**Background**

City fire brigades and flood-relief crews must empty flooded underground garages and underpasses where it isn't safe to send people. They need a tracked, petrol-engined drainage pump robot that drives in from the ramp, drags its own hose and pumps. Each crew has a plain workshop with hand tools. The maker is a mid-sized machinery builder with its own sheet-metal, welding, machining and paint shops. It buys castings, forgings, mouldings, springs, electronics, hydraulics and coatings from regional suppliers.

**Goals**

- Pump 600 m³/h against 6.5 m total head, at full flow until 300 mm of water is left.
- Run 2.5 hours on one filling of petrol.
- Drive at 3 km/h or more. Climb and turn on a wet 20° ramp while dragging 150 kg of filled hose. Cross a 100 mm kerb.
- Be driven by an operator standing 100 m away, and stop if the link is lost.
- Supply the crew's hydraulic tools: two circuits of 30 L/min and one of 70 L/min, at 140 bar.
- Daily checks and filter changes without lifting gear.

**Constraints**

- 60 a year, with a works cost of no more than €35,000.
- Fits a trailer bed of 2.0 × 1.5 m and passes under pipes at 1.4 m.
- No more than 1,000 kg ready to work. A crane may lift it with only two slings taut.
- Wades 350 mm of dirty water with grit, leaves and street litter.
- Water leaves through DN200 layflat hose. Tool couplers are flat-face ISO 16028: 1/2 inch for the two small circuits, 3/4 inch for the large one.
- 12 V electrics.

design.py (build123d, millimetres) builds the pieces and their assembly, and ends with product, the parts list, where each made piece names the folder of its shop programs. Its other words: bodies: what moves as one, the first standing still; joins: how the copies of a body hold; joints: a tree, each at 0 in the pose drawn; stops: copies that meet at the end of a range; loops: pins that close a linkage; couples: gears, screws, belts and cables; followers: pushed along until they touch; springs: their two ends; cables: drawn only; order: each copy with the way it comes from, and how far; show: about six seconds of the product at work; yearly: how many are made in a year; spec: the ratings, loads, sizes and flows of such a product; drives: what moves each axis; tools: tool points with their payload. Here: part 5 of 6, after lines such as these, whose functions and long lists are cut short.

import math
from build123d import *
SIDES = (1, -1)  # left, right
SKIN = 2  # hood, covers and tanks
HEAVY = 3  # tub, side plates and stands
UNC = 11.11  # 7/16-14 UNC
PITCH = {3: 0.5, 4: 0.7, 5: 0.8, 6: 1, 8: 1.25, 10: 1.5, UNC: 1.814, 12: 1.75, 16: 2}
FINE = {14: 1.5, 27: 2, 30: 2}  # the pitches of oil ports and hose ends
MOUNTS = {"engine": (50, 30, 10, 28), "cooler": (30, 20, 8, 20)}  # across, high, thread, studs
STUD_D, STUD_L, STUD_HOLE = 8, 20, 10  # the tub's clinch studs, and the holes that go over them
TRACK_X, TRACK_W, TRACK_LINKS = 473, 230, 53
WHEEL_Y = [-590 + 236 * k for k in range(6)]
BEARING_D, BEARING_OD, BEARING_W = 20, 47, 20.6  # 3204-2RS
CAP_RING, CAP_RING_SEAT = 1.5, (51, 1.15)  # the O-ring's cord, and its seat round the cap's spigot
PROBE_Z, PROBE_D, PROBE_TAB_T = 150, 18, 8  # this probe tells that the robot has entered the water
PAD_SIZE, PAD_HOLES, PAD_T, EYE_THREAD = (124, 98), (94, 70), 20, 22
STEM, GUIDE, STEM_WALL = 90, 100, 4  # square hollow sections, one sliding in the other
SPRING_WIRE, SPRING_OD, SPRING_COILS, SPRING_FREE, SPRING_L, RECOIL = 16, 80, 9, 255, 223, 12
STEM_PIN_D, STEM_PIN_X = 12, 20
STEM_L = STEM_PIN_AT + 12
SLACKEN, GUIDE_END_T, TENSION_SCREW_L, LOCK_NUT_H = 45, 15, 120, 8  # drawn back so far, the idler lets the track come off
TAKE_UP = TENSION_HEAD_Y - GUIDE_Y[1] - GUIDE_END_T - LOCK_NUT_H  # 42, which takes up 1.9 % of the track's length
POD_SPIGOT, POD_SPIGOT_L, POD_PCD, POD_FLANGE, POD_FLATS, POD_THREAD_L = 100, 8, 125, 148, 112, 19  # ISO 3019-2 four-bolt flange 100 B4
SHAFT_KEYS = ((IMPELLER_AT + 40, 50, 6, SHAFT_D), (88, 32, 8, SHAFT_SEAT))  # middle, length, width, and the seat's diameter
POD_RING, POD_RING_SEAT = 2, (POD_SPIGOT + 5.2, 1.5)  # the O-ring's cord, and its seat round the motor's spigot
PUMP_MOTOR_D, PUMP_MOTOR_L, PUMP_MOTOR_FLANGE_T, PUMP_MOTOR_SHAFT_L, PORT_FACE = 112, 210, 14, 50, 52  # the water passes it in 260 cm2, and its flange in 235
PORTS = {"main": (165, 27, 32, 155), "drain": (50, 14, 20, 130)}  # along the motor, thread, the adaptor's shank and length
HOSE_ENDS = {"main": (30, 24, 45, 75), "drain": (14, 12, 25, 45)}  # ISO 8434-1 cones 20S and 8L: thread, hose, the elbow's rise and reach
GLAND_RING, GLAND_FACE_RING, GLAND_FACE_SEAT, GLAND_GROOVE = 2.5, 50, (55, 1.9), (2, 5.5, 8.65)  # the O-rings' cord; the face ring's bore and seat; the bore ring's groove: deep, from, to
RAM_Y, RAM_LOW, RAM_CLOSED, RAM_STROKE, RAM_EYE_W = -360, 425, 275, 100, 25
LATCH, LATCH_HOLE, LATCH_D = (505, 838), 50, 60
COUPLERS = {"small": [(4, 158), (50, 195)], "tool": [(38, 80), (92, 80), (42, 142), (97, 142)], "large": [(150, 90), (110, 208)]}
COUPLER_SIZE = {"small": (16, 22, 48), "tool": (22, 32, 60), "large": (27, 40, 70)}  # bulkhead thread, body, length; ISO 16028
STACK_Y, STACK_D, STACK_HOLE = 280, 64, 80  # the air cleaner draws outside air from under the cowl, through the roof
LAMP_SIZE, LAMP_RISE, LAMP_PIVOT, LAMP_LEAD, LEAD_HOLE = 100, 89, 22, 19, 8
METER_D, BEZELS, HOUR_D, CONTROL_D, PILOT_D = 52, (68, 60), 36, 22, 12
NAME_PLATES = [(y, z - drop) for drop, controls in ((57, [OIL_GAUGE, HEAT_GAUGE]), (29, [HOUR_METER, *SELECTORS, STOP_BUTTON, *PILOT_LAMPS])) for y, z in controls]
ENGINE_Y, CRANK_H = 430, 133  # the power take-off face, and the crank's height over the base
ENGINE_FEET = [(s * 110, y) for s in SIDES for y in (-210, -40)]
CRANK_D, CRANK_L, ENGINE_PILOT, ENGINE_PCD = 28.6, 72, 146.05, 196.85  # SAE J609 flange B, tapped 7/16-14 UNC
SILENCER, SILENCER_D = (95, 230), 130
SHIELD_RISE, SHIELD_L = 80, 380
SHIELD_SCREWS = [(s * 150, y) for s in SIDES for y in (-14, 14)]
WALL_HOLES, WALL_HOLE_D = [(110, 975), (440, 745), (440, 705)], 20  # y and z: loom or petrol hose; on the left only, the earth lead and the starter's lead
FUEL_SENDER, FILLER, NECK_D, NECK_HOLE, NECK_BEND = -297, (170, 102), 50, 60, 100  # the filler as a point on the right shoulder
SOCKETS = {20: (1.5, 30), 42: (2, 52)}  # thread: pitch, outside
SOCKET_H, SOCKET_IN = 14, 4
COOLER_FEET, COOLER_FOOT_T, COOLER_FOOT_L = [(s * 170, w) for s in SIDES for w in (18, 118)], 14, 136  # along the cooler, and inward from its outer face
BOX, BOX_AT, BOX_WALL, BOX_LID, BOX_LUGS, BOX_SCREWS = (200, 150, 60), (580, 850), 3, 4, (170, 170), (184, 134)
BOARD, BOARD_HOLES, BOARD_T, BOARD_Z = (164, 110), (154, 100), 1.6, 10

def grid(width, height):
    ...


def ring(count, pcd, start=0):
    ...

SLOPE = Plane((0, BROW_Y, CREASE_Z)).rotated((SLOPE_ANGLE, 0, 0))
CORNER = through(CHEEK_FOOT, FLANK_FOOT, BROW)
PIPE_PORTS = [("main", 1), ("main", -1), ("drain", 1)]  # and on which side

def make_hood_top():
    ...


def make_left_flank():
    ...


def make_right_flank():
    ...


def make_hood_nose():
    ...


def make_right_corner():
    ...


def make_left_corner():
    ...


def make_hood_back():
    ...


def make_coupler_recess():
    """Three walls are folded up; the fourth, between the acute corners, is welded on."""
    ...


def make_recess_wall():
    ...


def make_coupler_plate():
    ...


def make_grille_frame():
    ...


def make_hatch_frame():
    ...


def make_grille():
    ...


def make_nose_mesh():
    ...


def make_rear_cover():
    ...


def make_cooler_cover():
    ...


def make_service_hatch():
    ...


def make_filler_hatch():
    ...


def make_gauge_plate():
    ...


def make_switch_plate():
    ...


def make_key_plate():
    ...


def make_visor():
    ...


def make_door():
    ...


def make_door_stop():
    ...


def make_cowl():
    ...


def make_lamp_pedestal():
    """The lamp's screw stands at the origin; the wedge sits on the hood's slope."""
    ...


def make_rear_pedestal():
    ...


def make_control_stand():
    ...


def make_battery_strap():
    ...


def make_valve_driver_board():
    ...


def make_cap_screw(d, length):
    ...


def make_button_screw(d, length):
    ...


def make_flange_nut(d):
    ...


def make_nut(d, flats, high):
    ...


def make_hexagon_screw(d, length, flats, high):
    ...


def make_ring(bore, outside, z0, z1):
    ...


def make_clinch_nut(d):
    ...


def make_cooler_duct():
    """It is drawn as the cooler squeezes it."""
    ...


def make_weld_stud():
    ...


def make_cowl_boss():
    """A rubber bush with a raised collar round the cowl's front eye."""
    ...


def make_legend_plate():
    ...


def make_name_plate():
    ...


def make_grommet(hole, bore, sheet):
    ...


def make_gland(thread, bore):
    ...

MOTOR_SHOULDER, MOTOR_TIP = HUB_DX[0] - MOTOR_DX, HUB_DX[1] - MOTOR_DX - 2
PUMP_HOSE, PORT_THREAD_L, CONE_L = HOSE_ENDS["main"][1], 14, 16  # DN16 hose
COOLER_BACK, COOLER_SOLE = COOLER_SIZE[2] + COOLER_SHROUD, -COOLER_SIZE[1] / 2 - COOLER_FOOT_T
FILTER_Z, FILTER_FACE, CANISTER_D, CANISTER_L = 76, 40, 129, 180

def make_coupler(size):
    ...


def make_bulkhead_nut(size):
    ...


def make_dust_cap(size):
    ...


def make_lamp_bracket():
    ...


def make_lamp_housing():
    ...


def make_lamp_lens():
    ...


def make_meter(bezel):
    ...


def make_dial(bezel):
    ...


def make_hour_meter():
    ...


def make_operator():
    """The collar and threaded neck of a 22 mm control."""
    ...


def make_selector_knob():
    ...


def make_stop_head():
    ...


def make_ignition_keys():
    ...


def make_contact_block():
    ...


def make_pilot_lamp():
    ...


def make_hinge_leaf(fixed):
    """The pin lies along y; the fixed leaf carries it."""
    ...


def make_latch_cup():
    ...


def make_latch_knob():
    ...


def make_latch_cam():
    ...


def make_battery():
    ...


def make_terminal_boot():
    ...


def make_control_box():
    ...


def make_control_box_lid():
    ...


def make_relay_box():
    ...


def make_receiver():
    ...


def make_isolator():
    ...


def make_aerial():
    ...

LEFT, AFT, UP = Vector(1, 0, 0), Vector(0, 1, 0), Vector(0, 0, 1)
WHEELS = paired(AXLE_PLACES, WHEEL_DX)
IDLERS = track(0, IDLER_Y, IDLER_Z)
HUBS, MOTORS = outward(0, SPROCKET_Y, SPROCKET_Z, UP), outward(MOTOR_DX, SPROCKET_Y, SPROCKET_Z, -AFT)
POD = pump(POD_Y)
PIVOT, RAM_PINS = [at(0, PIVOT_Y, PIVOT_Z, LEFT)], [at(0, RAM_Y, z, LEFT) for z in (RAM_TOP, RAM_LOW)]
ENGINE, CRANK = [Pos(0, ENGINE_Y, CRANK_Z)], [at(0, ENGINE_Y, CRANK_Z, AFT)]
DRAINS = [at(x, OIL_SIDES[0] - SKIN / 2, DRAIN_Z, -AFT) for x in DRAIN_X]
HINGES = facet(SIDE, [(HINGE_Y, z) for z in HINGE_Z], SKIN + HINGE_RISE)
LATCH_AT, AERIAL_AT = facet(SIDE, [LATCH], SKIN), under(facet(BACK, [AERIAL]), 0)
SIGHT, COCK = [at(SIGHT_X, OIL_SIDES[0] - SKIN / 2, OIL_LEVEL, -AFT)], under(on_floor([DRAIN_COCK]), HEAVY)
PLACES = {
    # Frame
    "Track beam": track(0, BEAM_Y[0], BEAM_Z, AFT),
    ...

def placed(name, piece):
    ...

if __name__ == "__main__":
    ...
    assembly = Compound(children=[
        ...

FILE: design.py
        *placed("Valve bank nut", make_flange_nut(8)),  # Valve bank nut
        *placed("Control stand", make_control_stand()),  # Control stand
        *placed("Stand clinch nut", make_clinch_nut(5)),  # Stand clinch nut
        *placed("Stand nut", make_flange_nut(8)),  # Stand nut
        *placed("Battery", make_battery()),  # Battery
        *placed("Terminal boot", make_terminal_boot()),  # Terminal boot
        *placed("Battery strap", make_battery_strap()),  # Battery strap
        *placed("Strap nut", make_flange_nut(8)),  # Strap nut
        *placed("Control box", make_control_box()),  # Control box
        *placed("Box gland", make_gland(20, 11)),  # Box gland
        *placed("Box gland nut", make_nut(20, 24, 5)),  # Box gland nut
        *placed("Valve driver board", make_valve_driver_board()),  # Valve driver board
        *placed("Board screw", make_button_screw(3, 8)),  # Board screw
        *placed("Control box lid", make_control_box_lid()),  # Control box lid
        *placed("Lid screw", make_cap_screw(4, 16)),  # Lid screw
        *placed("Fuse and relay box", make_relay_box()),  # Fuse and relay box
        *placed("Radio receiver", make_receiver()),  # Radio receiver
        *placed("Battery isolator", make_isolator()),  # Battery isolator
        *placed("Stand screw", make_button_screw(5, 10)),  # Stand screw
        *placed("Hood top", make_hood_top()),  # Hood top
        *placed("Left flank", make_left_flank()),  # Left flank
        *placed("Right flank", make_right_flank()),  # Right flank
        *placed("Hood nose", make_hood_nose()),  # Hood nose
        *placed("Left corner", make_left_corner()),  # Left corner
        *placed("Right corner", make_right_corner()),  # Right corner
        *placed("Hood back", make_hood_back()),  # Hood back
        *placed("Coupler recess", make_coupler_recess()),  # Coupler recess
        *placed("Recess wall", make_recess_wall()),  # Recess wall
        *placed("Grille frame", make_grille_frame()),  # Grille frame
        *placed("Hatch frame", make_hatch_frame()),  # Hatch frame
        *placed("Door stop", make_door_stop()),  # Door stop
        *placed("Lamp pedestal", make_lamp_pedestal()),  # Lamp pedestal
        *placed("Rear pedestal", make_rear_pedestal()),  # Rear pedestal
        *placed("Hood clinch nut", make_clinch_nut(6)),  # Hood clinch nut
        *placed("Hood screw", make_hexagon_screw(6, 10, 10, 4)),  # Hood screw
        *placed("Grille", make_grille()),  # Grille
        *placed("Grille screw", make_button_screw(5, 8)),  # Grille screw
        *placed("Grille clinch nut", make_clinch_nut(5)),  # Grille clinch nut
        *placed("Service hatch", make_service_hatch()),  # Service hatch
        *placed("Filler hatch", make_filler_hatch()),  # Filler hatch
        *placed("Filler grommet", make_grommet(NECK_HOLE, NECK_D - 1, SKIN)),  # Filler grommet
        *placed("Rear cover", make_rear_cover()),  # Rear cover
        *placed("Rear cover screw", make_button_screw(5, 8)),  # Rear cover screw
        *placed("Rear clinch nut", make_clinch_nut(5)),  # Rear clinch nut
        *placed("Hatch screw", make_button_screw(5, 8)),  # Hatch screw
        *placed("Hatch clinch nut", make_clinch_nut(5)),  # Hatch clinch nut
        *placed("Nose mesh", make_nose_mesh()),  # Nose mesh
        *placed("Mesh screw", make_button_screw(5, 8)),  # Mesh screw
        *placed("Mesh clinch nut", make_clinch_nut(5)),  # Mesh clinch nut
        *placed("Cowl", make_cowl()),  # Cowl
        *placed("Cowl grommet", make_cowl_boss()),  # Cowl grommet
        *placed("Stack grommet", make_grommet(STACK_HOLE, STACK_D + 1, SKIN)),  # Stack grommet
        *placed("Cowl clinch nut", make_clinch_nut(6)),  # Cowl clinch nut
        *placed("Cowl screw", make_cap_screw(6, 10)),  # Cowl screw
        *placed("Cooler cover", make_cooler_cover()),  # Cooler cover
        *placed("Cooler duct", make_cooler_duct()),  # Cooler duct

        *placed("Cooler screw", make_button_screw(5, 8)),  # Cooler screw
        *placed("Cooler clinch nut", make_clinch_nut(5)),  # Cooler clinch nut
        *placed("Coupler stud", make_weld_stud()),  # Coupler stud
        *placed("Coupler plate", make_coupler_plate()),  # Coupler plate
        *placed("Coupler plate nut", make_flange_nut(5)),  # Coupler plate nut
        *placed("Tether screw", make_button_screw(3, 6)),  # Tether screw
        *placed("Small coupler", make_coupler("small")),  # Small coupler
        *placed("Small dust cap", make_dust_cap("small")),  # Small dust cap
        *placed("Tool coupler", make_coupler("tool")),  # Tool coupler
        *placed("Tool dust cap", make_dust_cap("tool")),  # Tool dust cap
        *placed("Large coupler", make_coupler("large")),  # Large coupler
        *placed("Large dust cap", make_dust_cap("large")),  # Large dust cap
        *placed("Small bulkhead nut", make_bulkhead_nut("small")),  # Small bulkhead nut
        *placed("Tool bulkhead nut", make_bulkhead_nut("tool")),  # Tool bulkhead nut
        *placed("Large bulkhead nut", make_bulkhead_nut("large")),  # Large bulkhead nut
        *placed("Lamp clinch nut", make_clinch_nut(6)),  # Lamp clinch nut
        *placed("Lead grommet", make_grommet(LEAD_HOLE, 5, SKIN)),  # Lead grommet
        *placed("Back grommet", make_grommet(2 * LEAD_HOLE, 9, SKIN)),  # Back grommet
        *placed("Lamp bracket", make_lamp_bracket()),  # Lamp bracket
        *placed("Lamp screw", make_cap_screw(6, 10)),  # Lamp screw
        *placed("Work lamp", make_lamp_housing()),  # Work lamp
        *placed("Lamp lens", make_lamp_lens()),  # Lamp lens
        *placed("Lamp bolt", make_cap_screw(6, 50)),  # Lamp bolt
        *placed("Lamp nut", make_nut(6, 10, 7)),  # Lamp nut
        *placed("Aerial", make_aerial()),  # Aerial
        *placed("Aerial nut", make_nut(PILOT_D, 16, 4)),  # Aerial nut
        *placed("Panel clinch nut", make_clinch_nut(5)),  # Panel clinch nut
        *placed("Gauge plate", make_gauge_plate()),  # Gauge plate
        *placed("Switch plate", make_switch_plate()),  # Switch plate
        *placed("Key plate", make_key_plate()),  # Key plate
        *placed("Key plate screw", make_button_screw(3, 8)),  # Key plate screw
        *placed("Gauge screw", make_button_screw(3, 8)),  # Gauge screw
        *placed("Gauge screw nut", make_nut(3, 5.5, 4)),  # Gauge screw nut
        *placed("Key plate nut", make_nut(3, 5.5, 4)),  # Key plate nut
        *placed("Legend plate", make_legend_plate()),  # Legend plate
        *placed("Name plate", make_name_plate()),  # Name plate
        *placed("Visor", make_visor()),  # Visor
        *placed("Panel screw", make_button_screw(5, 8)),  # Panel screw
        *placed("Oil pressure gauge", make_meter(BEZELS[0])),  # Oil pressure gauge
        *placed("Oil pressure dial", make_dial(BEZELS[0])),  # Oil pressure dial
        *placed("Temperature gauge", make_meter(BEZELS[1])),  # Temperature gauge
        *placed("Temperature dial", make_dial(BEZELS[1])),  # Temperature dial
        *placed("Hour meter", make_hour_meter()),  # Hour meter
        *placed("Meter nut", make_ring(METER_D, 61, 0, 8)),  # Meter nut
        *placed("Hour meter nut", make_nut(HOUR_D, 42, 6)),  # Hour meter nut
        *placed("Selector switch", make_operator()),  # Selector switch
        *placed("Selector knob", make_selector_knob()),  # Selector knob
        *placed("Stop button", make_operator()),  # Stop button
        *placed("Stop button head", make_stop_head()),  # Stop button head
        *placed("Key switch", make_operator()),  # Key switch
        *placed("Ignition key", make_ignition_keys()),  # Ignition key
        *placed("Selector contacts", make_contact_block()),  # Selector contacts
        *placed("Stop contacts", make_contact_block()),  # Stop contacts
        *placed("Key contacts", make_contact_block()),  # Key contacts
        *placed("Pilot lamp", make_pilot_lamp()),  # Pilot lamp
        *placed("Pilot lamp nut", make_nut(PILOT_D, 16, 4)),  # Pilot lamp nut
        *placed("Door", make_door()),  # Door
        *placed("Door clinch nut", make_clinch_nut(5)),  # Door clinch nut
        *placed("Hinge", make_hinge_leaf(True)),  # Hinge
        *placed("Hinge leaf", make_hinge_leaf(False)),  # Hinge leaf
        *placed("Hinge screw", make_button_screw(5, 10)),  # Hinge screw
        *placed("Latch cup", make_latch_cup()),  # Latch cup
        *placed("Latch nut", make_ring(LATCH_HOLE, 57, 0, 6)),  # Latch nut
        *placed("Latch knob", make_latch_knob()),  # Latch knob
        *placed("Latch cam", make_latch_cam()),  # Latch cam
        *placed("Latch screw", make_button_screw(5, 8)),  # Latch screw
    ])


# ---- The product

S235, SHEET, STAINLESS = "mild steel S235", "steel DC01", "stainless steel 304"
RED, GREY, BLACK, CREAM, ORANGE = "#e0261f paint", "#474b50 paint", "#17181a paint", "#ddd3b8 paint", "#ee5a1c"
ZINC, DARK, BRIGHT = "zinc steel", "black plastic", "stainless steel"

MADE = {
    (S235, BLACK): ["Track beam", "Wheel rail", "Leg gusset", "Roller post", "Wheel axle", "Motor plate", "Beam cap", "Fork guide", "Guide end", "Eye arm", "Eye pad", "Cross tube", "Crush sleeve", "Frame post", "Frame stub",
                    "Pivot hanger", "Ram gallows", "Probe tab", "Hub cap", "Fork cheek", "Fork plate", "Fork stem", "Recoil stop", "Engine plate", "Tank foot", "Filler neck", "Oil tank lid", "Fuel tank lid", "Control stand",
                    "Tank ring", "Tank cover", "Oil neck", "Cooler stand", "Coupler plate"],
    (S235, GREY): ["Tub", "Tub nose", "Engine bed", "Mount pad"],
    (S235, CREAM): ["Side plate"],
    (S235, ZINC): ["Spring seat", "End washer"],
    ("steel C45", BLACK): ["Road wheel", "Sprocket"],
    ("alloy steel 42CrMo4", BLACK): ["Sprocket hub"],
    ("steel C45", ZINC): ["Idler axle"],
    ("ductile iron", BLACK): ["Idler"],
    ("spring steel", "blackened steel"): ["Recoil spring"],
    (SHEET, RED): ["Hood top", "Left flank", "Right flank", "Hood nose", "Left corner", "Right corner", "Hood back", "Coupler recess", "Recess wall", "Grille frame", "Hatch frame", "Door stop",
                   "Lamp pedestal", "Rear pedestal", "Door"],
    (SHEET, GREY): ["Screw pocket", "Grille", "Service hatch", "Filler hatch", "Rear cover", "Cowl", "Gauge plate", "Switch plate", "Firewall", "Tank firewall", "Firewall cover", "Bulkhead", "Cooler cover"],
    (SHEET, "steel"): ["Oil baffle"],
    (SHEET, BLACK): ["Nose mesh", "Visor", "Battery strap", "Oil tank shell", "Oil tank side", "Oil tank front", "Oil tank rear", "Fuel tank shell", "Fuel tank side"],
    (STAINLESS, BRIGHT): ["Basket face", "Basket band", "Basket rod", "Basket hoop", "Basket flange", "Pump casing", "Inlet tab", "Casing flange", "Guide vane", "Bearing pod", "Impeller",
                          "Pipe flange", "Discharge pipe", "Hose tail", "Pipe socket", "Hose gland", "Leak gland", "Pivot saddle", "Pivot boss", "Pivot pin", "Ram lug", "Ram pin", "Pump guard", "Heat shield", "Key plate"],
    ("stainless steel 420", BRIGHT): ["Pump shaft", "Shaft sleeve", "Thrust ring", "Seal sleeve"],
    ("aluminium A356", "aluminium"): ["Bell housing"],
    ("rubber NBR", "black rubber"): ["Pump gasket", "Tank gasket"],
    ("FR4", "green plastic"): ["Valve driver board"],
}
STANDARD = {  # fixing screws go into their tapped holes and clinch nuts with thread-locker
    "ISO7380 M3x6": ["Tether screw"],
    "ISO7380 M3x8": ["Board screw", "Key plate screw", "Gauge screw"],
    "ISO7380 M5x8": ["Latch screw", "Grille screw", "Hatch screw", "Mesh screw", "Panel screw", "Rear cover screw", "Bulkhead screw", "Cooler screw"],
    "ISO7380 M5x10": ["Hinge screw", "Stand screw"],
    "ISO7380 M5x12": ["Hub cap screw"],
    "ISO7380 M8x16": ["Side plate screw"],
    "ISO4762 M4x16": ["Lid screw"],
    "ISO4762 M6x10": ["Cowl screw", "Lamp screw"],
    "ISO4762 M6x12": ["Heat shield screw", "Tank cover screw"],
    "ISO4017 M6x10": ["Hood screw"],
    "ISO4762 M6x25": ["Gland screw"],
    "ISO4762 M6x50": ["Lamp bolt"],
    "ISO4762 M8x16": ["Basket screw"],
    "ISO4762 M8x20": ["Pipe screw"],
    "ISO4762 M10x30": ["Oil pump bolt", "Pump motor screw"],
    f"ISO4017 M16x{TENSION_SCREW_L}": ["Tension screw"],
    "ISO4035 M16": ["Tension lock nut"],
    "ISO10511 M3": ["Key plate nut", "Gauge screw nut"],
    "ISO7040 M6": ["Lamp nut"],
    f"ISO2338 {STEM_PIN_D}x{STEM}": ["Stem pin"],
    f"ORING {POD_SPIGOT}x{POD_RING}": ["Pod ring"],
    f"ORING {BEARING_OD}x{CAP_RING}": ["Cap ring"],
    f"ORING {GLAND_FACE_RING}x{GLAND_RING}": ["Gland face ring"],
    **{f"ORING {PORTS[kind][2]}x{GLAND_RING}": [name] for kind, name in (("main", "Hose gland ring"), ("drain", "Leak gland ring"))},
    "DIN1587 M16": ["Impeller nut"],
    "CLINCH M5": ["Grille clinch nut", "Hatch clinch nut", "Mesh clinch nut", "Panel clinch nut", "Door clinch nut", "Stand clinch nut", "Rear clinch nut", "Firewall clinch nut", "Cooler clinch nut"],
    "CLINCH M6": ["Hood clinch nut", "Cowl clinch nut", "Lamp clinch nut"],
    "BEARING 6305": ["Pump bearing inner ring", "Pump bearing outer ring"],
}
A2, WET = {"material": "stainless steel A2", "finish": BRIGHT}, ("Basket screw", "Pipe screw", "Gland screw", "Pump motor screw", "Impeller nut", "Lid screw", "Key plate nut", "Gauge screw nut")  # stainless, like all button heads


def thread(male, d, start, end, pitch=None):
    """A thread between two points, or between two heights on the piece's axis."""
    start, end = [list(p) if isinstance(p, tuple) else [0, 0, p] for p in (start, end)]
    return {"male": male, "d": d, "pitch": pitch or PITCH[d], "from": start, "to": end}


def unit(name, material, finish, grams, *threads, **more):
    return {"bought": name, "material": material, "finish": finish, "grams": grams, **({"threads": list(threads)} if threads else {}), **more}


def flange_bolt(d, length):
    return unit(f"serrated hex flange bolt M{d} x {length}, class 8.8, zinc plated, DIN 6921", "steel, class 8.8", ZINC, round(0.0062 * d * d * (length + 2.4 * d)), thread(True, d, -2 * PITCH[d], -length))


def flange_nut(d):
    return unit(f"serrated flange nut M{d}, class 8, zinc plated, DIN 6923", "steel, class 8", ZINC, round(0.015 * d**3), thread(False, d, 0, d))


def panel_nut(d, high, pitch, material="brass", finish=ZINC):
    return unit(f"panel lock nut M{d} x {pitch}", material, finish, round(d * high / 12), thread(False, d, 0, high, pitch))


def weld_socket(d, material="mild steel S235", finish=BLACK):
    return unit(f"weld-in socket M{d} x {SOCKETS[d][0]}, {material}", material, finish, 2.4 * d, thread(False, d, SOCKET_H, -SOCKET_IN, SOCKETS[d][0]))


def in_socket(d, depth=SOCKET_H):
    return thread(True, d, 0, -depth, SOCKETS[d][0])


def rubber_mount(kind, grams):
    across, high, d, stud = MOUNTS[kind]
    return unit(f"rubber buffer mount {across} x {high} M{d}, two studs {stud} mm", "steel and rubber", "black rubber", grams, thread(True, d, 0, -stud), thread(True, d, high, high + stud))


def control(name):
    return unit(name, "zinc", "chrome", 30, thread(True, CONTROL_D, -3, -14, 1))


PLANNED = {"Guide end": {"threads": [thread(False, 16, 0, GUIDE_END_T)]}}
WHEEL_BEARING = "double-row ball bearing 3204-2RS, 20 x 47 x 20.6"
THRUST_BEARING = "double-row angular contact ball bearing 3305-2RS, 25 x 62 x 25.4"
CIRCLIP = unit("shaft circlip DIN 471 20 x 1.2, groove 19 x 1.3", "spring steel", "blackened spring steel", 1.3, flexible=True)
TRAVEL_MOTOR = "orbital hydraulic wheel motor 315 cm3, 600 N m at 140 bar, with spring-applied brake and counterbalance valve, 32 mm keyed shaft"
PUMP_MOTOR = "submersible hydraulic piston motor 40 cm3, 80 N m at 140 bar, ISO 3019-2 flange 100 B4, side ports M27 x 2, case drain M14 x 1.5, with anti-cavitation valve, 25 mm keyed shaft"
CYLINDER = "welded hydraulic cylinder, bore 40, rod 25, stroke 100, 20 mm eyes, 180 bar"
PETROL_ENGINE = "air-cooled V-twin petrol engine 29.5 kW at 3600 rpm, 12 V starter, 50 A alternator, throttle servo, automatic choke, fuel filter and cut-off valve, air cleaner and silencer, SAE J609 flange B"
OIL_PUMP = "tandem gear pump 12 + 12 cm3, 210 bar, SAE A flange, 19 mm keyed shaft"  # 79 L/min after leakage, and 69 N m at 162 bar: 1,880 rpm at the impeller on 88 % of the engine
OIL_COOLER = "air-blast oil cooler 14 kW at 40 K, 100 L/min, with 305 mm brushless pusher fan 12 V 300 W"
RETURN_FILTER = "tank-top spin-on return filter 100 L/min, 10 micron, with bypass valve, M42 x 2"
EYE, LAMP = "swivel lifting eye M16, 1.12 t", "LED work lamp 12 V 27 W, 100 mm square, IP67"
GAUGE, THERMOMETER = "panel pressure gauge 0 to 250 bar, glycerine filled, 52 mm", "oil temperature gauge 12 V, 40 to 120 C, 52 mm"
SELECTOR, STOP, KEY = "22 mm selector switch 12 V 10 A, 3 positions, IP67", "22 mm emergency stop 12 V 10 A, latching, IP67", "22 mm key switch 12 V 10 A, off, run and start, with two keys"
PILOT = "LED pilot lamp 12 V, M12, IP67, with its nut"
HINGE, CAM_LATCH = "surface hinge 40 x 40, zinc die-cast", "flush quarter-turn latch for a 50 mm hole, with cam"
ENCLOSURE = "die-cast aluminium enclosure 200 x 150 x 64, IP67, with lugs and gasket"
FACE_SEAL = "rubber bellows mechanical seal 25 mm, silicon carbide on silicon carbide, seat 40 x 8 in its NBR cup"

BOUGHT = {
    "Track": unit(f"rubber track {TRACK_W} x 72 x {TRACK_LINKS}, steel cores and cords", "rubber", "black rubber", 46000),
    **{f"{where} bearing inner ring": unit(WHEEL_BEARING, "bearing steel 100Cr6", "steel", 48) for where in ("Wheel", "Idler")},
    **{f"{where} bearing outer ring": unit(WHEEL_BEARING, "bearing steel 100Cr6", "steel", 112) for where in ("Wheel", "Idler")},
    "Thrust bearing inner ring": unit(THRUST_BEARING, "bearing steel 100Cr6", "steel", 100),
    "Thrust bearing outer ring": unit(THRUST_BEARING, "bearing steel 100Cr6", "steel", 250),
    "Wheel circlip": CIRCLIP,
    "Pin circlip": CIRCLIP,
    "Pod circlip": unit("bore circlip DIN 472 62 x 2, groove 65 x 2.15", "spring steel", "blackened spring steel", 11.2),
    "Idler spacer": unit("spacer sleeve 20 x 28 x 8, stainless, ground", "stainless steel 420", "steel", 19),
    "Wheel seal": unit("rotary shaft seal 28 x 40 x 7, with three lips against mud, nbr", "rubber", "black rubber", 10),
    "Idler seal": unit("rotary shaft seal 28 x 47 x 7, with three lips against mud, nbr", "rubber", "black rubber", 16),
    "Idler bolt": flange_bolt(10, 25),
    **{name: flange_bolt(10, 30) for name in ("Sprocket bolt", "Engine bolt")},
    "Bell housing bolt": unit("hex flange bolt 7/16-14 UNC x 1 1/4, grade 5, zinc plated", "steel, class 8.8", ZINC, 42, thread(True, UNC, -2 * PITCH[UNC], -32)),
    "Travel motor bolt": flange_bolt(12, 35),
    "Hub bolt": flange_bolt(12, 30),
    "Tub bolt": flange_bolt(10, 80),
    **{name: flange_nut(10) for name in ("Tub nut", "Engine mount nut")},
    **{name: flange_nut(8) for name in ("Guard nut", "Tank nut", "Valve bank nut", "Stand nut", "Strap nut", "Earth nut", "Cooler stand nut", "Cooler mount nut")},
    "Coupler plate nut": flange_nut(5),
    "Coupler stud": unit("capacitor-discharge weld stud ISO 13918 PT M5 x 12, copper-plated steel", "mild steel S235", "steel", 2, thread(True, 5, 1.5, 12)),
    "Floor stud": unit(f"self-clinching flush-head stud M{STUD_D} x {STUD_L}, hardened steel", "steel", ZINC, 9, thread(True, STUD_D, HEAVY, STUD_L)),
    "Travel motor": unit(TRAVEL_MOTOR, "cast iron", BLACK, 15500),
    "Travel motor shaft": unit(TRAVEL_MOTOR, "alloy steel 42CrMo4", "steel", 1400, thread(False, 12, MOTOR_TIP, MOTOR_TIP - 28)),
    "Lifting eye": unit(EYE, "forged steel", f"{ORANGE} paint", 260, thread(True, 16, 0, -EYE_THREAD)),
    "Lifting eye link": unit(EYE, "forged steel", f"{ORANGE} paint", 110),
    "Water probe": unit("capacitive water level switch 12 V, M18, IP68", "PP", DARK, 35, thread(True, PROBE_D, 0, -22, 1)),
    "Probe nut": panel_nut(PROBE_D, 4, 1),
    "Shaft seal": unit("rotary shaft seal 25 x 40 x 7, type AS for 5 bar, nbr", "rubber", "black rubber", 11.8),
    "Face seal seat": unit(FACE_SEAL, "silicon carbide", "dark grey plastic", 18),
    "Face seal": unit(FACE_SEAL, "rubber NBR", "black rubber", 45),
    "Oil chamber plug": unit("button head sealing screw M8 x 10 with O-ring, stainless A4", "stainless steel 316", BRIGHT, 7, thread(True, 8, 0, -10)),
    "Impeller key": unit(f"parallel key DIN6885 A 6 x 6 x {SHAFT_KEYS[0][1]}, stainless A4", "stainless steel 316", "steel", 8.7),
    "Sleeve key": unit(f"parallel key DIN6885 A 8 x 7 x {SHAFT_KEYS[1][1]}, steel C45", "steel C45", "steel", 13.3),
    "Impeller washer": unit("heavy washer DIN 7349 M16, 17 x 40 x 6, stainless A4", "stainless steel 316", BRIGHT, 49),
    "Pump motor": unit(PUMP_MOTOR, "cast iron", BLACK, 10200,
                       *[thread(False, d, (s * PORT_FACE, 0, z), (s * (PORT_FACE - PORT_THREAD_L - 3), 0, z), FINE[d]) for kind, s in PIPE_PORTS for z, d, _, _ in [PORTS[kind]]]),
    "Pump motor shaft": unit(PUMP_MOTOR, "stainless steel 420", "steel", 3400),
    "Gland washer": unit("large washer ISO7093 M6, 18 x 1.6, stainless A2", "stainless steel 304", BRIGHT, 2.8),
    **{name: unit(f"long straight male stud adaptor M{d} x {FINE[d]} with soft seal, shank {across}, cone M{cone} x {FINE[cone]}, 315 bar, stainless", "stainless steel 316", BRIGHT, grams,
                  thread(True, d, 0, -PORT_THREAD_L, FINE[d]), thread(True, cone, length - CONE_L, length, FINE[cone]))
       for name, kind, grams in (("Port adaptor", "main", 790), ("Leak adaptor", "drain", 270)) for _, d, across, length, cone in [PORTS[kind] + HOSE_ENDS[kind][:1]]},
    **{name: unit(f"crimped hose end, 90 degree elbow with swivel nut M{d} x {FINE[d]}, for {hose} hose, stainless", "stainless steel 316", BRIGHT, grams, thread(False, d, 3 - CONE_L, 0, FINE[d]))
       for name, kind, hose, grams in (("Port elbow", "main", "DN16", 330), ("Leak elbow", "drain", "DN6", 70)) for d in HOSE_ENDS[kind][:1]},
    **{name: unit(f"straight bulkhead union M{d} x {FINE[d]}, ISO 8434-1, with bonded seal", "steel", ZINC, grams, thread(True, d, 0, -20, FINE[d]))
       for name, kind, grams in (("Hose union", "main", 310), ("Leak union", "drain", 70)) for d in HOSE_ENDS[kind][:1]},
    **{name: panel_nut(d, 8, FINE[d], "steel") for name, kind in (("Hose union nut", "main"), ("Leak union nut", "drain")) for d in HOSE_ENDS[kind][:1]},
    "Pivot bush": unit("flanged plain bush 20 x 23 x 21.5, flange 30, plastic", "filled pa6 with solid lubricant", "dark grey plastic", 3.8),
    "Lift cylinder": unit(CYLINDER, S235, BLACK, 2034),
    "Lift cylinder rod": unit(CYLINDER, "steel C45", "chrome", 1279),
    "Floor grommet": unit("rubber grommet for a 30 mm hole, 30 x 20, 3 mm panel", "rubber NBR", "black rubber", 6),
    "Filler grommet": unit("rubber grommet for a 60 mm hole, 60 x 49, 2 mm panel", "rubber NBR", "black rubber", 14),
    "Cowl grommet": unit("rubber grommet with a raised collar for a 40 mm hole, 40 x 30, 2 mm panel", "rubber", "dark grey plastic", 14),
    "Lead grommet": unit("rubber grommet for an 8 mm hole, 8 x 5, 2 mm panel", "rubber", "black rubber", 0.5),
    "Back grommet": unit("rubber grommet for a 16 mm hole, 16 x 9, 2 mm panel", "rubber", "black rubber", 2),
    "Stack grommet": unit("rubber grommet for an 80 mm hole, 80 x 65, 2 mm panel", "rubber EPDM", "black rubber", 26),
    "Firewall grommet": unit("silicone grommet for a 20 mm hole, 20 x 12, 2 mm panel", "silicone", "black rubber", 3),
    "Bulkhead grommet": unit("rubber grommet for a 30 mm hole, 30 x 20, 2 mm panel", "rubber NBR", "black rubber", 5),
    **{name: unit("push-on edge trim with sealing bulb, EPDM, for 2 mm sheet, cut from the roll", "rubber EPDM", "black rubber", grams) for name, grams in (("Firewall seal", 120), ("Bulkhead seal", 80))},
    "Fan collar": unit("soft duct sleeve 190 mm, EPDM, 34 long", "rubber EPDM", "black rubber", 170),
    "Firewall mat": unit("self-adhesive heat barrier mat 10 mm, glass fibre felt faced with aluminium, cut from the roll", "felt", "aluminium", 420),
    "Firewall screw": unit("knurled thumb screw DIN 464 M5 x 10, zinc plated", "steel", ZINC, 14, thread(True, 5, 0, -10)),
    "Drain cock": unit("oil drain cock with cap, bulkhead M20 x 1.5, for 8 mm hose", "brass", "brass", 130, thread(True, 20, 0, -16, 1.5)),
    "Drain cock nut": panel_nut(20, 7, 1.5),
    "Drain plug": unit("magnetic drain plug M20 x 1.5 with bonded seal", "steel", ZINC, 60, in_socket(20)),
    "Sight glass": unit("oil sight glass M20 x 1.5", "brass", "brass", 45, in_socket(20)),
    "Legend plate": unit("blank legend plate 30 x 45 for a 22 mm control", "aluminium", "aluminium", 3),
    "Name plate": unit("blank self-adhesive name plate 30 x 9", "aluminium", "aluminium", 0.4),
    "Engine mount": rubber_mount("engine", 164),
    "Cooler mount": rubber_mount("cooler", 48),
    "Engine": unit(PETROL_ENGINE, "aluminium", "aluminium", 45500, *[thread(False, UNC, (x, 0, z), (x, -22, z)) for x, z in ring(4, ENGINE_PCD, 45)],
                   *[thread(False, 10, (x, y, -CRANK_H), (x, y, 24 - CRANK_H)) for x, y in ENGINE_FEET]),
    "Engine shroud": unit(PETROL_ENGINE, "PP", DARK, 11000),  # with the flywheel and fan inside it
    "Air cleaner": unit(PETROL_ENGINE, "PP", DARK, 2200),
    "Silencer": unit(PETROL_ENGINE, STAINLESS, "steel", 5800, *[thread(False, 6, (x, SILENCER[0] + y, SILENCER[1] + SHIELD_RISE), (x, SILENCER[0] + y, SILENCER[1] + SHIELD_RISE - 13)) for x, y in SHIELD_SCREWS]),
    "Crankshaft": unit(PETROL_ENGINE, "alloy steel 42CrMo4", "steel", 2500),
    "Jaw coupling": unit("jaw coupling size 28, 160 N m, bores 28.6 and 19 with keyways and set screws", "steel", "blackened steel", 1500),
    "Oil pump": unit(OIL_PUMP, "aluminium", "aluminium", 6200),
    "Oil pump shaft": unit(OIL_PUMP, "case-hardening steel 16MnCr5", "steel", 930),
    "Large socket": weld_socket(42),
    "Small socket": weld_socket(20),
    "Suction strainer": unit("tank-mounted suction strainer 100 L/min, M42 x 2, with 32 mm hose tail", "steel", ZINC, 550, in_socket(42)),
    "Return filter": unit(RETURN_FILTER, "aluminium", "aluminium", 1100, in_socket(42), thread(True, 42, (0, -FILTER_FACE, FILTER_Z), (0, -FILTER_FACE - 16, FILTER_Z), 2)),
    "Filter canister": unit("spin-on canister for the " + RETURN_FILTER, "steel", BLACK, 1200, thread(False, 42, 0, 20, 2)),
    "Filler breather": unit("filler breather with dipstick, M42 x 2", "PA6", DARK, 140, in_socket(42)),
    "Oil temperature sensor": unit("oil temperature sender, NTC, with low-level switch, M20 x 1.5", "brass", "brass", 130, in_socket(20)),
    "Drain union": unit("straight hose union M20 x 1.5 for DN10 hose", "steel", ZINC, 70, in_socket(20)),
    "Fuel sender": unit("fuel level sender 400 mm with pick-up pipe, M42 x 2", STAINLESS, "steel", 380, in_socket(42)),
    "Fuel cap": unit("vented push-in fuel cap with roll-over valve and expanding NBR plug, for a 46 mm neck", "rubber NBR", DARK, 90),  # nose down, petrol fills the neck and a float shuts the vent
    "Valve bank": unit("seven-section proportional valve bank 80 L/min with relief valve 180 bar and a double-acting lift section with two pilot-operated check valves with 16:1 pre-opening and a 20 bar port relief for lowering, 12 coils 12 V 1.5 A", "cast iron", "blackened steel", 26500),
    "Battery": unit("lead-acid starter battery 12 V 45 Ah", "PP", DARK, 12500),
    "Terminal boot": unit("insulating boot for a battery post", "TPE", "red rubber", 9),
    "Control box": unit(ENCLOSURE, "aluminium A380", "grey paint", 900, *[thread(False, 4, (*p, BOX[2]), (*p, BOX[2] - 14)) for p in grid(*BOX_SCREWS)],
                        *[thread(False, 3, (*p, BOARD_Z), (*p, BOX_WALL)) for p in grid(*BOARD_HOLES)]),
    "Control box lid": unit("lid of the " + ENCLOSURE, "aluminium A380", "grey paint", 320),
    "Box gland": unit("nylon cable gland M20 x 1.5 for 7 to 13 mm, IP68", "PA6", DARK, 12, in_socket(20, 10)),
    "Box gland nut": panel_nut(20, 5, 1.5, "PA6", DARK),
    "Fuse and relay box": unit("sealed fuse and relay box 12 V 60 A: 7 blade fuses; valve supply, key start, radio start, ignition and lamp relays, 40 A fan relay", "PA6", DARK, 520),
    "Radio receiver": unit("industrial radio receiver 12 V 2 W, 500 m, serial output, link relay and stop relay, IP67", "PA6", "grey plastic", 380),
    "Battery isolator": unit("battery isolator switch 12 V 300 A, with 60 A fused outlet", "PA6", "red plastic", 330),
    "Oil cooler": unit(OIL_COOLER, "aluminium", BLACK, 11500, *[thread(False, 8, (u, COOLER_SOLE, w), (u, COOLER_SOLE + COOLER_FOOT_T + 10, w)) for u, w in COOLER_FEET]),
    "Cooler fan": unit(OIL_COOLER, "PA6", DARK, 2400),
    "Cooler duct": unit("self-adhesive EPDM foam strip 20 x 60, cut from the roll", "foam", "black rubber", 140),
    **{f"{size.title()} coupler": unit(f"flat-face quick coupler ISO 16028, {inch} inch, bulkhead M{COUPLER_SIZE[size][0]} x 1.5", "steel", ZINC, grams, thread(True, COUPLER_SIZE[size][0], 0, -18, 1.5))
       for size, inch, grams in (("small", "1/4", 150), ("tool", "1/2", 380), ("large", "3/4", 700))},
    **{f"{size.title()} dust cap": unit(f"dust cap for a {COUPLER_SIZE[size][1]} mm quick coupler", "TPE", f"{ORANGE} plastic", 12) for size in COUPLERS},
    **{f"{size.title()} bulkhead nut": panel_nut(COUPLER_SIZE[size][0], 7, 1.5, "steel") for size in COUPLERS},
    "Lamp bracket": unit("swivel bracket for a work lamp", STAINLESS, BRIGHT, 45),
    "Work lamp": unit(LAMP, "aluminium A380", BLACK, 420),
    "Lamp lens": unit(LAMP, "PC", "chrome", 50),
    "Aerial": unit("low-profile aerial 433 MHz, M12 stud, IP67", "ABS", DARK, 45, thread(True, PILOT_D, 0, -14, 1)),
    "Aerial nut": panel_nut(PILOT_D, 4, 1),
    "Oil pressure gauge": unit(GAUGE, STAINLESS, "chrome", 190, thread(True, METER_D, 0, -16, 1.5)),
    "Oil pressure dial": unit(GAUGE, "aluminium", "white paint", 10),
    "Temperature gauge": unit(THERMOMETER, STAINLESS, "chrome", 110, thread(True, METER_D, 0, -16, 1.5)),
    "Temperature dial": unit(THERMOMETER, "aluminium", BLACK, 10),
    "Hour meter": unit("hour and speed meter 12 V, for a 36 mm hole", "ABS", DARK, 50, thread(True, HOUR_D, 0, -16, 1.5)),
    "Hour meter nut": panel_nut(HOUR_D, 6, 1.5, "PA6", DARK),
    "Meter nut": panel_nut(METER_D, 8, 1.5, "PA6", DARK),
    "Selector switch": control(SELECTOR),
    "Selector knob": unit(SELECTOR, "PA6", DARK, 6),
    "Stop button": control(STOP),
    "Stop button head": unit(STOP, "PA6", "red plastic", 14),
    "Key switch": control(KEY),
    "Ignition key": unit(KEY, "brass", DARK, 24),
    **{f"{kind} contacts": unit(name, "PA6", DARK, 35, thread(False, CONTROL_D, 0, 13, 1)) for kind, name in (("Selector", SELECTOR), ("Stop", STOP), ("Key", KEY))},
    "Pilot lamp": unit(PILOT, "brass", "chrome", 12, thread(True, PILOT_D, 0, -16, 1)),
    "Pilot lamp nut": {**panel_nut(PILOT_D, 4, 1), "bought": PILOT},
    "Hinge": unit(HINGE, "zinc", BLACK, 26),
    "Hinge leaf": unit(HINGE, "zinc", BLACK, 20),
    "Latch cup": unit(CAM_LATCH, "PA6-GF30", DARK, 40, thread(True, LATCH_HOLE, 0, -12, 1.5)),
    "Latch knob": unit(CAM_LATCH, "zinc", BLACK, 32, thread(False, 5, -21, -12)),
    "Latch cam": unit("cam 44 mm for a quarter-turn latch", "steel", ZINC, 28),
    "Latch nut": panel_nut(LATCH_HOLE, 6, 1.5, "PA6", DARK),
}


def every(*names):
    return [f"{name}-{k + 1}" for name in names for k in range(len(PLACES[name]))]


def share(k, parts, *names):
    """The k-th of so many equal shares of each piece's copies."""
    return [copy for name in names for n in [len(PLACES[name]) // parts] for copy in every(name)[k * n : (k + 1) * n]]


def joined(how, name, *hosts):
    """Each copy with the nearest copy of each host, or with its share of a list of copies."""
    places, pairs = PLACES[name], []
    for host in hosts:
        for k, copy in enumerate(every(name)):
            nearest = lambda: min(zip(every(host), PLACES[host]), key=lambda c: (c[1].position - places[k].position).length)[0]
            pairs.append([copy, nearest() if isinstance(host, str) else host[k * len(host) // len(places)], how])
    return pairs


FLANKS, HANDS = every("Left flank", "Right flank"), ("left", "right")
WALLS = every("Firewall", "Tank firewall")
WALL_NUT_HOSTS = [WALLS[place.position.X < 0] for place in PLACES["Firewall clinch nut"]]
AXLE_HOSTS = [host for k in range(2) for host in share(k, 2, "Wheel rail") * len(WHEEL_Y) + share(k, 2, "Roller post")]
NAME_HOSTS = ["Gauge plate-1"] * 2 + ["Switch plate-1"] * (len(NAME_PLATES) - 2) + ["Coupler plate-1"] * sum(map(len, COUPLERS.values()))

JOINS = [
    # Frame and forks: MAG fillet welds
    *[join for name in ("Wheel rail", "Leg gusset", "Roller post", "Motor plate", "Beam cap", "Fork guide", "Eye arm", "Frame stub") for join in joined("weld", name, "Track beam")],
    *joined("weld", "Leg gusset", "Wheel rail"),
    *joined("weld", "Beam cap", "Motor plate"),
    *joined("weld", "Wheel axle", AXLE_HOSTS),
    *joined("weld", "Guide end", "Fork guide"),
    *joined("weld", "Eye pad", "Eye arm"),
    *joined("weld", "Frame post", "Cross tube", "Frame stub"),
    *joined("weld", "Crush sleeve", "Cross tube"),
    *joined("weld", "Pivot hanger", "Cross tube"),
    *joined("weld", "Ram gallows", "Cross tube"),
    *joined("weld", "Probe tab", "Frame post"),
    *joined("weld", "Fork cheek", "Fork plate"),
    *joined("weld", "Fork stem", "Fork plate"),
    *joined("weld", "Recoil stop", "Fork plate"),
    *joined("press", "Stem pin", "Fork stem"),  # the fork guide covers both ends
    *joined("glue", "Seal sleeve", "Wheel axle"),  # retaining compound, which also keeps water from creeping under it
    *joined("snap", "Wheel circlip", "Wheel axle"),
    *joined("snap", "Pin circlip", every("Pivot pin", "Ram pin")),
    *joined("snap", "Pod circlip", "Bearing pod"),
    *joined("linked", "Lifting eye link", "Lifting eye"),
    *joined("press", "Wheel bearing outer ring", "Road wheel"),
    *joined("press", "Idler bearing outer ring", "Idler"),
    *joined("press", "Wheel seal", every("Road wheel")),
    *joined("press", "Idler seal", "Idler"),
    # Water pump: TIG
    *joined("weld", "Basket band", "Basket face"),
    *joined("weld", "Basket rod", "Basket face", "Basket flange"),
    *[[hoop, bar, "weld"] for hoop in every("Basket hoop") for bar in every("Basket rod")],
    *joined("weld", "Casing flange", "Pump casing"),
    *joined("weld", "Guide vane", "Bearing pod", "Pump casing"),
    *[join for name in ("Pipe flange", "Hose tail", "Pipe socket", "Pivot saddle") for join in joined("weld", name, "Discharge pipe")],
    *joined("weld", "Ram lug", "Pump casing", "Casing flange"),
    *joined("weld", "Inlet tab", "Pump casing"),
    *joined("weld", "Pivot boss", "Pivot saddle"),
    *joined("press", "Pivot bush", "Pivot boss"),
    *joined("press", "Shaft seal", "Bearing pod"),
    *joined("press", "Face seal seat", "Bearing pod"),
    *joined("press", "Face seal", "Pump shaft"),
    *joined("press", "Thrust bearing inner ring", "Pump shaft"),
    *joined("press", "Pump bearing inner ring", "Pump shaft"),
    # Tub and tanks: tight MAG seams
    *[join for name in ("Tub nose", "Screw pocket", "Engine bed", "Firewall", "Tank firewall") for join in joined("weld", name, "Tub")],
    *joined("weld", "Mount pad", every("Engine bed")),
    *joined("press", "Floor stud", "Tub"),  # clinch studs and nuts hold by the sheet that flows into their grooves
    *joined("snap", "Floor grommet", "Tub"),
    *joined("press", "Firewall clinch nut", WALL_NUT_HOSTS),
    *joined("snap", "Firewall grommet", WALLS[:1] * len(WALL_HOLES) + WALLS[1:]),
    *joined("glue", "Firewall mat", "Tank firewall"),
    *joined("clamp", "Firewall seal", WALLS),  # the edge trim is a sprung steel clip in rubber
    *joined("snap", "Bulkhead grommet", "Bulkhead"),
    *joined("clamp", "Bulkhead seal", "Bulkhead"),
    *joined("press", "Fan collar", "Engine shroud"),
    *joined("press", "Terminal boot", "Battery"),
    *[join for name in ("Oil tank front", "Oil tank rear", "Oil tank lid") for join in joined("weld", name, "Oil tank shell", "Oil tank side")],
    *[join for name in ("Oil tank side", "Oil baffle") for join in joined("weld", name, "Oil tank shell")],
    *joined("weld", "Oil tank front", "Oil tank lid"),
    *joined("weld", "Oil tank rear", "Oil tank lid"),
    *joined("weld", "Fuel tank side", "Fuel tank shell", "Fuel tank lid"),
    *joined("weld", "Fuel tank lid", "Fuel tank shell", "Filler neck"),
    *joined("weld", "Large socket", ["Oil tank rear-1", "Oil tank lid-1", "Oil neck-1", "Fuel tank lid-1"]),
    *joined("weld", "Oil neck", "Oil tank front"),
    *joined("weld", "Small socket", ["Oil tank lid-1"] + ["Oil tank front-1"] * len(DRAINS + SIGHT) + ["Oil tank shell-1", "Fuel tank shell-1"]),
    *joined("weld", "Tank ring", "Oil tank lid"),
    *joined("weld", "Tank foot", ["Oil tank front-1", "Oil tank rear-1", "Fuel tank shell-1", "Fuel tank shell-1"]),
    *joined("press", "Fuel cap", "Filler neck"),  # a quarter turn of its grip swells the plug
    # Hood: MAG seams, ground flush; frames are stitched on
    *[[flank, other_sheet, "weld"] for flank in FLANKS for other_sheet in every("Hood top", "Hood back")],
    *joined("weld", "Left corner", "Left flank", "Hood top", "Hood nose", "Coupler recess"),
    *joined("weld", "Recess wall", "Coupler recess", "Left corner"),
    *joined("weld", "Right corner", "Right flank", "Hood top", "Hood nose"),
    *[join for name in ("Hood nose", "Hood back", "Grille frame", "Lamp pedestal") for join in joined("weld", name, "Hood top")],
    *joined("weld", "Hatch frame", FLANKS),
    *joined("weld", "Door stop", "Left flank"),
    *joined("weld", "Coupler stud", "Coupler recess"),
    *joined("weld", "Rear pedestal", "Hood back"),
    *joined("press", "Hood clinch nut", FLANKS),
    *joined("press", "Hatch clinch nut", every("Hatch frame")),
    *joined("press", "Lamp clinch nut", every("Lamp pedestal", "Rear pedestal")),
    *[join for nut, host in (("Grille", "Grille frame"), ("Mesh", "Hood nose"), ("Panel", "Left flank"), ("Door", "Door"), ("Cowl", "Cowl"), ("Cooler", "Right flank"), ("Stand", "Control stand"),
                           ("Rear", "Hood back"))
      for join in joined("press", f"{nut} clinch nut", host)],
    *joined("glue", "Cooler duct", "Cooler cover"),
    *joined("snap", "Cowl grommet", "Cowl"),
    *joined("snap", "Stack grommet", "Hood top"),
    *joined("glue", "Name plate", NAME_HOSTS),
    *joined("snap", "Filler grommet", "Filler hatch"),
    *joined("snap", "Lead grommet", every("Lamp pedestal", "Rear pedestal")),
    *joined("snap", "Back grommet", "Hood back"),
    *[join for size in COUPLERS for join in joined("press", f"{size.title()} dust cap", f"{size.title()} coupler")],
]

BODIES = {
    "frame": [],  # with the engine on its rubber mounts, and with what turns or tilts inside bought units: fan, switches, lamps and lifting eyes
    **{f"{hand} sprocket": share(k, 2, "Travel motor shaft", "Sprocket hub", "Sprocket", "Sprocket bolt", "End washer", "Hub bolt") for k, hand in enumerate(HANDS)},
    **{f"{hand} fork": share(k, 2, "Fork cheek", "Fork plate", "Fork stem", "Recoil stop", "Stem pin", "Idler axle", "Idler bearing inner ring", "Idler spacer", "Idler bolt", "Recoil spring")
       for k, hand in enumerate(HANDS)},
    **{f"{hand} seat": share(k, 2, "Spring seat") for k, hand in enumerate(HANDS)},
    **{f"{hand} tensioner": share(k, 2, "Tension screw") for k, hand in enumerate(HANDS)},
    **{f"{hand} idler": share(k, 2, "Idler", "Idler bearing outer ring", "Idler seal") for k, hand in enumerate(HANDS)},
    **{f"wheel {k + 1}": share(k, len(WHEELS), "Road wheel", "Wheel bearing outer ring", "Wheel seal", "Cap ring", "Hub cap", "Hub cap screw") for k in range(len(WHEELS))},
    "pump": every("Basket face", "Basket band", "Basket rod", "Basket hoop", "Basket flange", "Basket screw", "Pump casing", "Casing flange", "Guide vane", "Bearing pod", "Shaft seal", "Thrust bearing outer ring", "Pump bearing outer ring",
                  "Pod circlip", "Pod ring", "Pump motor", "Pump motor screw", "Pump gasket", "Pipe flange", "Pipe screw", "Discharge pipe", "Hose tail", "Pipe socket", "Hose gland", "Pivot saddle", "Pivot boss",
                  "Pivot bush", "Ram lug", "Face seal seat", "Oil chamber plug", "Port adaptor", "Leak gland", "Leak adaptor", "Inlet tab",
                  "Gland face ring", "Hose gland ring", "Leak gland ring", "Gland washer", "Gland screw", "Port elbow", "Leak elbow")
    + every("Ram pin")[1:] + every("Pin circlip")[4:] + every("Water probe")[2:] + every("Probe nut")[2:],
    "impeller": every("Pump shaft", "Thrust bearing inner ring", "Pump bearing inner ring", "Impeller key", "Sleeve key", "Thrust ring", "Impeller", "Impeller washer", "Impeller nut", "Shaft sleeve", "Pump motor shaft", "Face seal"),
    "cylinder": every("Lift cylinder"),
    "cylinder rod": every("Lift cylinder rod"),
    "crank": every("Crankshaft", "Jaw coupling", "Oil pump shaft"),
    "door": every("Door", "Door clinch nut", "Hinge leaf", "Latch cup", "Latch nut") + share(1, 2, "Hinge screw"),
    "latch": every("Latch knob", "Latch cam", "Latch screw"),
}


def hinge(name, carrier, place, axis=LEFT, moves=None, **more):
    return {"name": name, "type": "hinge", "on": carrier, "moves": moves or name, "at": list(place.position), "axis": list(axis), **more}


def idler_joints(k, hand):
    place, turns = list(PLACES["Fork stem"][k].position), 360 / PITCH[16]
    return [
        {"name": f"{hand} tensioner", "type": "screw", "on": "frame", "moves": f"{hand} tensioner", "at": place, "axis": list(-AFT), "pitch": PITCH[16], "range": [(TAKE_UP - TENSION_SCREW_L - 1) * turns, TAKE_UP * turns],
         "comes_out": True, "holds_by": [f"Tension lock nut-{k + 1}", f"Guide end-{k + 1}"]},
        {"name": f"{hand} fork", "type": "slide", "on": "frame", "moves": f"{hand} fork", "at": place, "axis": list(AFT), "range": [-TAKE_UP, SLACKEN]},
        # In use the seat stands still on the screw, and a stone in the track pushes the fork back over it
        {"name": f"{hand} recoil", "type": "slide", "on": f"{hand} fork", "moves": f"{hand} seat", "at": place, "axis": list(-AFT), "range": [0, RECOIL]},
        hinge(f"{hand} idler", f"{hand} fork", IDLERS[k]),
    ]


JOINTS = [
    *[hinge(f"{hand} sprocket", "frame", HUBS[k]) for k, hand in enumerate(HANDS)],
    *[joint for k, hand in enumerate(HANDS) for joint in idler_joints(k, hand)],
    *[hinge(f"wheel {k + 1}", "frame", place) for k, place in enumerate(WHEELS)],
    hinge("pump swing", "frame", PIVOT[0], moves="pump", range=[-0.1, 7.5]),
    hinge("cylinder swing", "frame", RAM_PINS[0], moves="cylinder", range=[-0.1, 1]),
    {"name": "pump lift", "type": "slide", "on": "cylinder", "moves": "cylinder rod", "at": list(RAM_PINS[1].position), "axis": list(-UP), "range": [0, RAM_STROKE]},
    hinge("impeller", "pump", POD[0], -AFT),
    hinge("engine", "frame", CRANK[0], AFT, moves="crank"),
    hinge("door", "frame", HINGES[0], UP, range=[0, 100], after={"latch": 90}, holds_by="hand"),
    hinge("latch", "door", LATCH_AT[0], range=[0, 90], holds_by=["Latch cup-1", "Latch knob-1"]),
]


def put(copies, way, travel=40):
    return {"put": copies, "from": list(way), "travel": travel}


def fit(name, travel=40, way=UP, copies=None):
    """Steps that bring in a piece's copies, each from the way given in its own axes."""
    steps = {}
    for copy, place in zip(every(name), PLACES[name]):
        if copies is None or copy in copies:
            steps.setdefault(tuple(round(c, 4) + 0.0 for c in (place * Pos(way)).position - place.position), []).append(copy)
    return [put(group, direction, travel) for direction, group in steps.items()]


def by_path(name, *moves):
    """A step that brings in a piece's copies by several straight moves, given from their places outward."""
    return [{"put": every(name), "path": [list(move) for move in moves]}]


def fit_all(*names, travel=40):
    return [step for name in names for step in fit(name, travel)]


def fit_unit(names, travel=40, way=UP):
    """Each copy of a bought unit goes in with all its parts."""
    return [{**fit(names[0], travel, way, [copy])[0], "put": [every(name)[k] for name in names]} for k, copy in enumerate(every(names[0]))]


def singly(name, travel=40, way=UP):
    return [step for copy in every(name) for step in fit(name, travel, way, [copy])]


def built(name, steps, way=UP, travel=500):
    return [{"group": name, "steps": steps}, put([f"@{name}"], way, travel)]


def on_side(k, name, travel=40, way=UP):
    return fit(name, travel, way, share(k, 2, name))

def track_frame(k):
    steps = [put(share(k, 2, "Track beam"), UP), put(share(k, 2, "Wheel rail"), -UP), put(share(k, 2, "Roller post"), UP), put(share(k, 2, "Fork guide"), UP), put(share(k, 2, "Motor plate"), -LEFT * SIDES[k])]
    steps += [step for name in ("Guide end", "Wheel axle", "Eye arm", "Eye pad") for step in on_side(k, name, 100)]
    steps += [put(share(k, 2, "Beam cap"), AFT), *on_side(k, "Leg gusset", 40, LEFT)]
    return built(f"{HANDS[k]} track frame", steps, LEFT * SIDES[k], 150)


def idler_fork(k):
    rings = share(k, 2, "Idler bearing inner ring"), share(k, 2, "Idler bearing outer ring")
    wheel = [put(share(k, 2, "Idler"), UP), put(share(k, 2, "Idler axle"), LEFT, 80), *[put(list(pair), LEFT * s) for s, *pair in zip(SIDES, *rings)], *on_side(k, "Idler spacer"), *on_side(k, "Idler seal", 40, -UP)]
    fork = [put(share(k, 2, "Fork plate"), UP), put(share(k, 2, "Recoil stop"), AFT), put(share(k, 2, "Fork stem"), AFT, STEM_L), put(share(k, 2, "Fork cheek"), -AFT),
            *on_side(k, "Recoil spring", STEM_L + 10), *on_side(k, "Spring seat", 60), *on_side(k, "Stem pin", STEM + 10),  # a press holds the seat down while the pins go in
            *built(f"{HANDS[k]} idler", wheel, -AFT, 200), *on_side(k, "Idler bolt")]
    return built(f"{HANDS[k]} fork", fork, -AFT, 340)


def wheel_set(k):
    names = ("Road wheel", "Wheel seal", "Wheel bearing inner ring", "Wheel bearing outer ring")
    wheel, seal, *rings = share(k, len(WHEELS), *names)
    return built(f"wheel {k + 1}", [put([wheel], LEFT * SIDES[k % 2]), put(rings, LEFT * SIDES[k % 2]), put([seal], -LEFT * SIDES[k % 2], 20)], LEFT * SIDES[k % 2], 40)


def gland_set(k):
    plate, bore_ring, face_ring = [every(*names)[k] for names in (("Hose gland", "Leak gland"), ("Hose gland ring", "Leak gland ring"), ("Gland face ring",))]
    out = LEFT * PIPE_PORTS[k][1]
    return built(f"gland {k + 1}", [put([plate], out), put([bore_ring], out, 15), put([face_ring], -out, 15)], out, 20)


PUMP_RINGS = [every(f"{kind} bearing inner ring", f"{kind} bearing outer ring") for kind in ("Thrust", "Pump")]
WATER_PUMP = [
    *fit("Pump casing"), put(["Casing flange-1"], -AFT), put(["Casing flange-2"], AFT), put(every("Ram lug", "Inlet tab"), UP),
    *built("vanes", [*fit("Bearing pod"), *fit("Guide vane", 40, LEFT)], AFT, 240),
    *fit("Shaft seal", 150, -UP), *fit("Face seal seat", 200, -UP),
    *built("pump shaft", [*fit("Pump shaft"), put(PUMP_RINGS[0], -AFT, 190), put(PUMP_RINGS[1], AFT, 60), *fit("Sleeve key")], AFT, 280),
    *fit("Pod circlip", 100), *fit("Shaft sleeve", 100), *fit("Face seal", 200, -UP), *fit("Oil chamber plug", 200),
    *fit("Thrust ring", 200, -UP), *fit("Impeller key", 10), *fit("Impeller", 170, -UP), *fit_all("Impeller washer", "Impeller nut", travel=120),
    *fit("Pod ring", 100), *fit_unit(["Pump motor", "Pump motor shaft"], 60), *fit("Pump motor screw", 230), *fit("Pump gasket", 250),
    *built("discharge pipe", [*fit("Discharge pipe"), *fit("Pipe flange", 20, -UP), *fit_all("Hose tail", "Pipe socket"), put(every("Pivot saddle"), UP), put(every("Pivot boss"), UP),
                              *fit("Pivot bush")], AFT, 250),
    *singly("Pipe screw", 30), *[step for k in range(len(PIPE_PORTS)) for step in gland_set(k)],
    *fit_all("Port adaptor", "Leak adaptor", travel=130), *fit_all("Gland washer", "Gland screw", "Port elbow", "Leak elbow"),
    *fit("Water probe", 40, UP, ["Water probe-3"]), *fit("Probe nut", 40, UP, ["Probe nut-3"]),
    *built("basket", [*fit_all("Basket face", "Basket band"), *fit("Basket rod", 120), *singly("Basket hoop", 100), *fit("Basket flange")], -AFT, 40),
    *fit("Basket screw", 25),
]
OIL_TANK_STEPS = [*fit("Oil tank shell"), *fit("Oil tank side", 40, LEFT), put(every("Oil baffle"), AFT, 300), *fit("Oil tank front"), *fit("Oil tank rear", 40, -UP), *fit_all("Oil tank lid", "Oil neck"),
                  *fit("Large socket", 20, UP, every("Large socket")[:3]), *fit("Small socket", 40, UP, every("Small socket")[:-1]), *fit("Tank foot", 40, LEFT, share(0, 2, "Tank foot")),
                  *fit_all("Tank ring", "Tank gasket", "Tank cover", "Tank cover screw", "Sight glass"), *fit("Drain plug", 40, UP, ["Drain plug-1"]),
                  *fit_all("Suction strainer", "Return filter", "Filler breather", "Oil temperature sensor", "Drain union", travel=360), *fit("Filter canister", 25)]
FUEL_TANK_STEPS = [*fit("Fuel tank shell"), put(["Fuel tank side-1"], LEFT), put(["Fuel tank side-2"], -LEFT), *fit_all("Fuel tank lid", "Filler neck"), put(every("Large socket")[3:], UP),
                   put(every("Small socket")[-1:], -UP), *fit("Tank foot", 40, LEFT, share(1, 2, "Tank foot")), put(["Drain plug-2"], -UP), *fit("Fuel sender", 420)]
POWER_PACK = [put(every("Engine", "Engine shroud", "Air cleaner", "Silencer", "Crankshaft"), UP), *fit("Engine plate", 40, -UP), *fit_all("Engine bolt", "Heat shield", "Heat shield screw", "Fan collar"),
              *fit("Jaw coupling", 70), *fit("Bell housing", 130), *fit("Bell housing bolt"), *fit_unit(["Oil pump", "Oil pump shaft"], 60), *fit("Oil pump bolt")]
CONTROL_BOX_STEPS = [*fit("Control box"), *fit("Valve driver board", 70), *fit("Board screw", 70), *fit("Box gland", 20), *fit("Box gland nut", 12), *fit_all("Control box lid", "Lid screw")]
PANEL_STEPS = [*fit("Switch plate"), *fit_all("Key plate", "Key plate screw", "Key plate nut", "Legend plate", "Hour meter", "Pilot lamp", travel=60), *fit_unit(["Selector switch", "Selector knob"]), *fit_unit(["Stop button", "Stop button head"]),
               *fit_unit(["Key switch", "Ignition key"]), *fit_all("Selector contacts", "Stop contacts", "Key contacts", "Pilot lamp nut"), *fit("Hour meter nut", 60)]
GAUGE_STEPS = [*fit("Gauge plate"), *fit_unit(["Oil pressure gauge", "Oil pressure dial"], 60), *fit_unit(["Temperature gauge", "Temperature dial"], 60), *fit("Meter nut", 60),
               *fit_all("Gauge screw", "Gauge screw nut")]
DOOR_STEPS = [*fit_all("Door", "Door clinch nut"), *fit_unit(["Latch cup", "Latch knob"]), *fit("Latch nut", 25), *fit_unit(["Hinge", "Hinge leaf"]), *on_side(1, "Hinge screw")]
COUPLER_STEPS = [*fit_all("Coupler plate", "Tether screw"), *fit("Name plate", 40, UP, every("Name plate")[len(NAME_PLATES) :]),
                 *[step for size in COUPLERS for part in ("coupler", "bulkhead nut", "dust cap") for step in singly(f"{size.title()} {part}", 80)]]
COUPLERS_OUT = [-CORNER.z_dir * 100, Vector(-230, 0, 140), SLOPE.z_dir * 420]  # inward off its studs, across to the middle, and out through the grille's opening


def with_nuts(sheet, nuts, way, travel=60):
    """A sheet gets its clinch nuts under the press before it goes on."""
    steps = [put([sheet], UP), *[step for nut in nuts for step in fit(nut.rsplit("-", 1)[0], 10, UP, [nut])]]
    return built(sheet.lower().replace("-", " "), steps, way, travel)
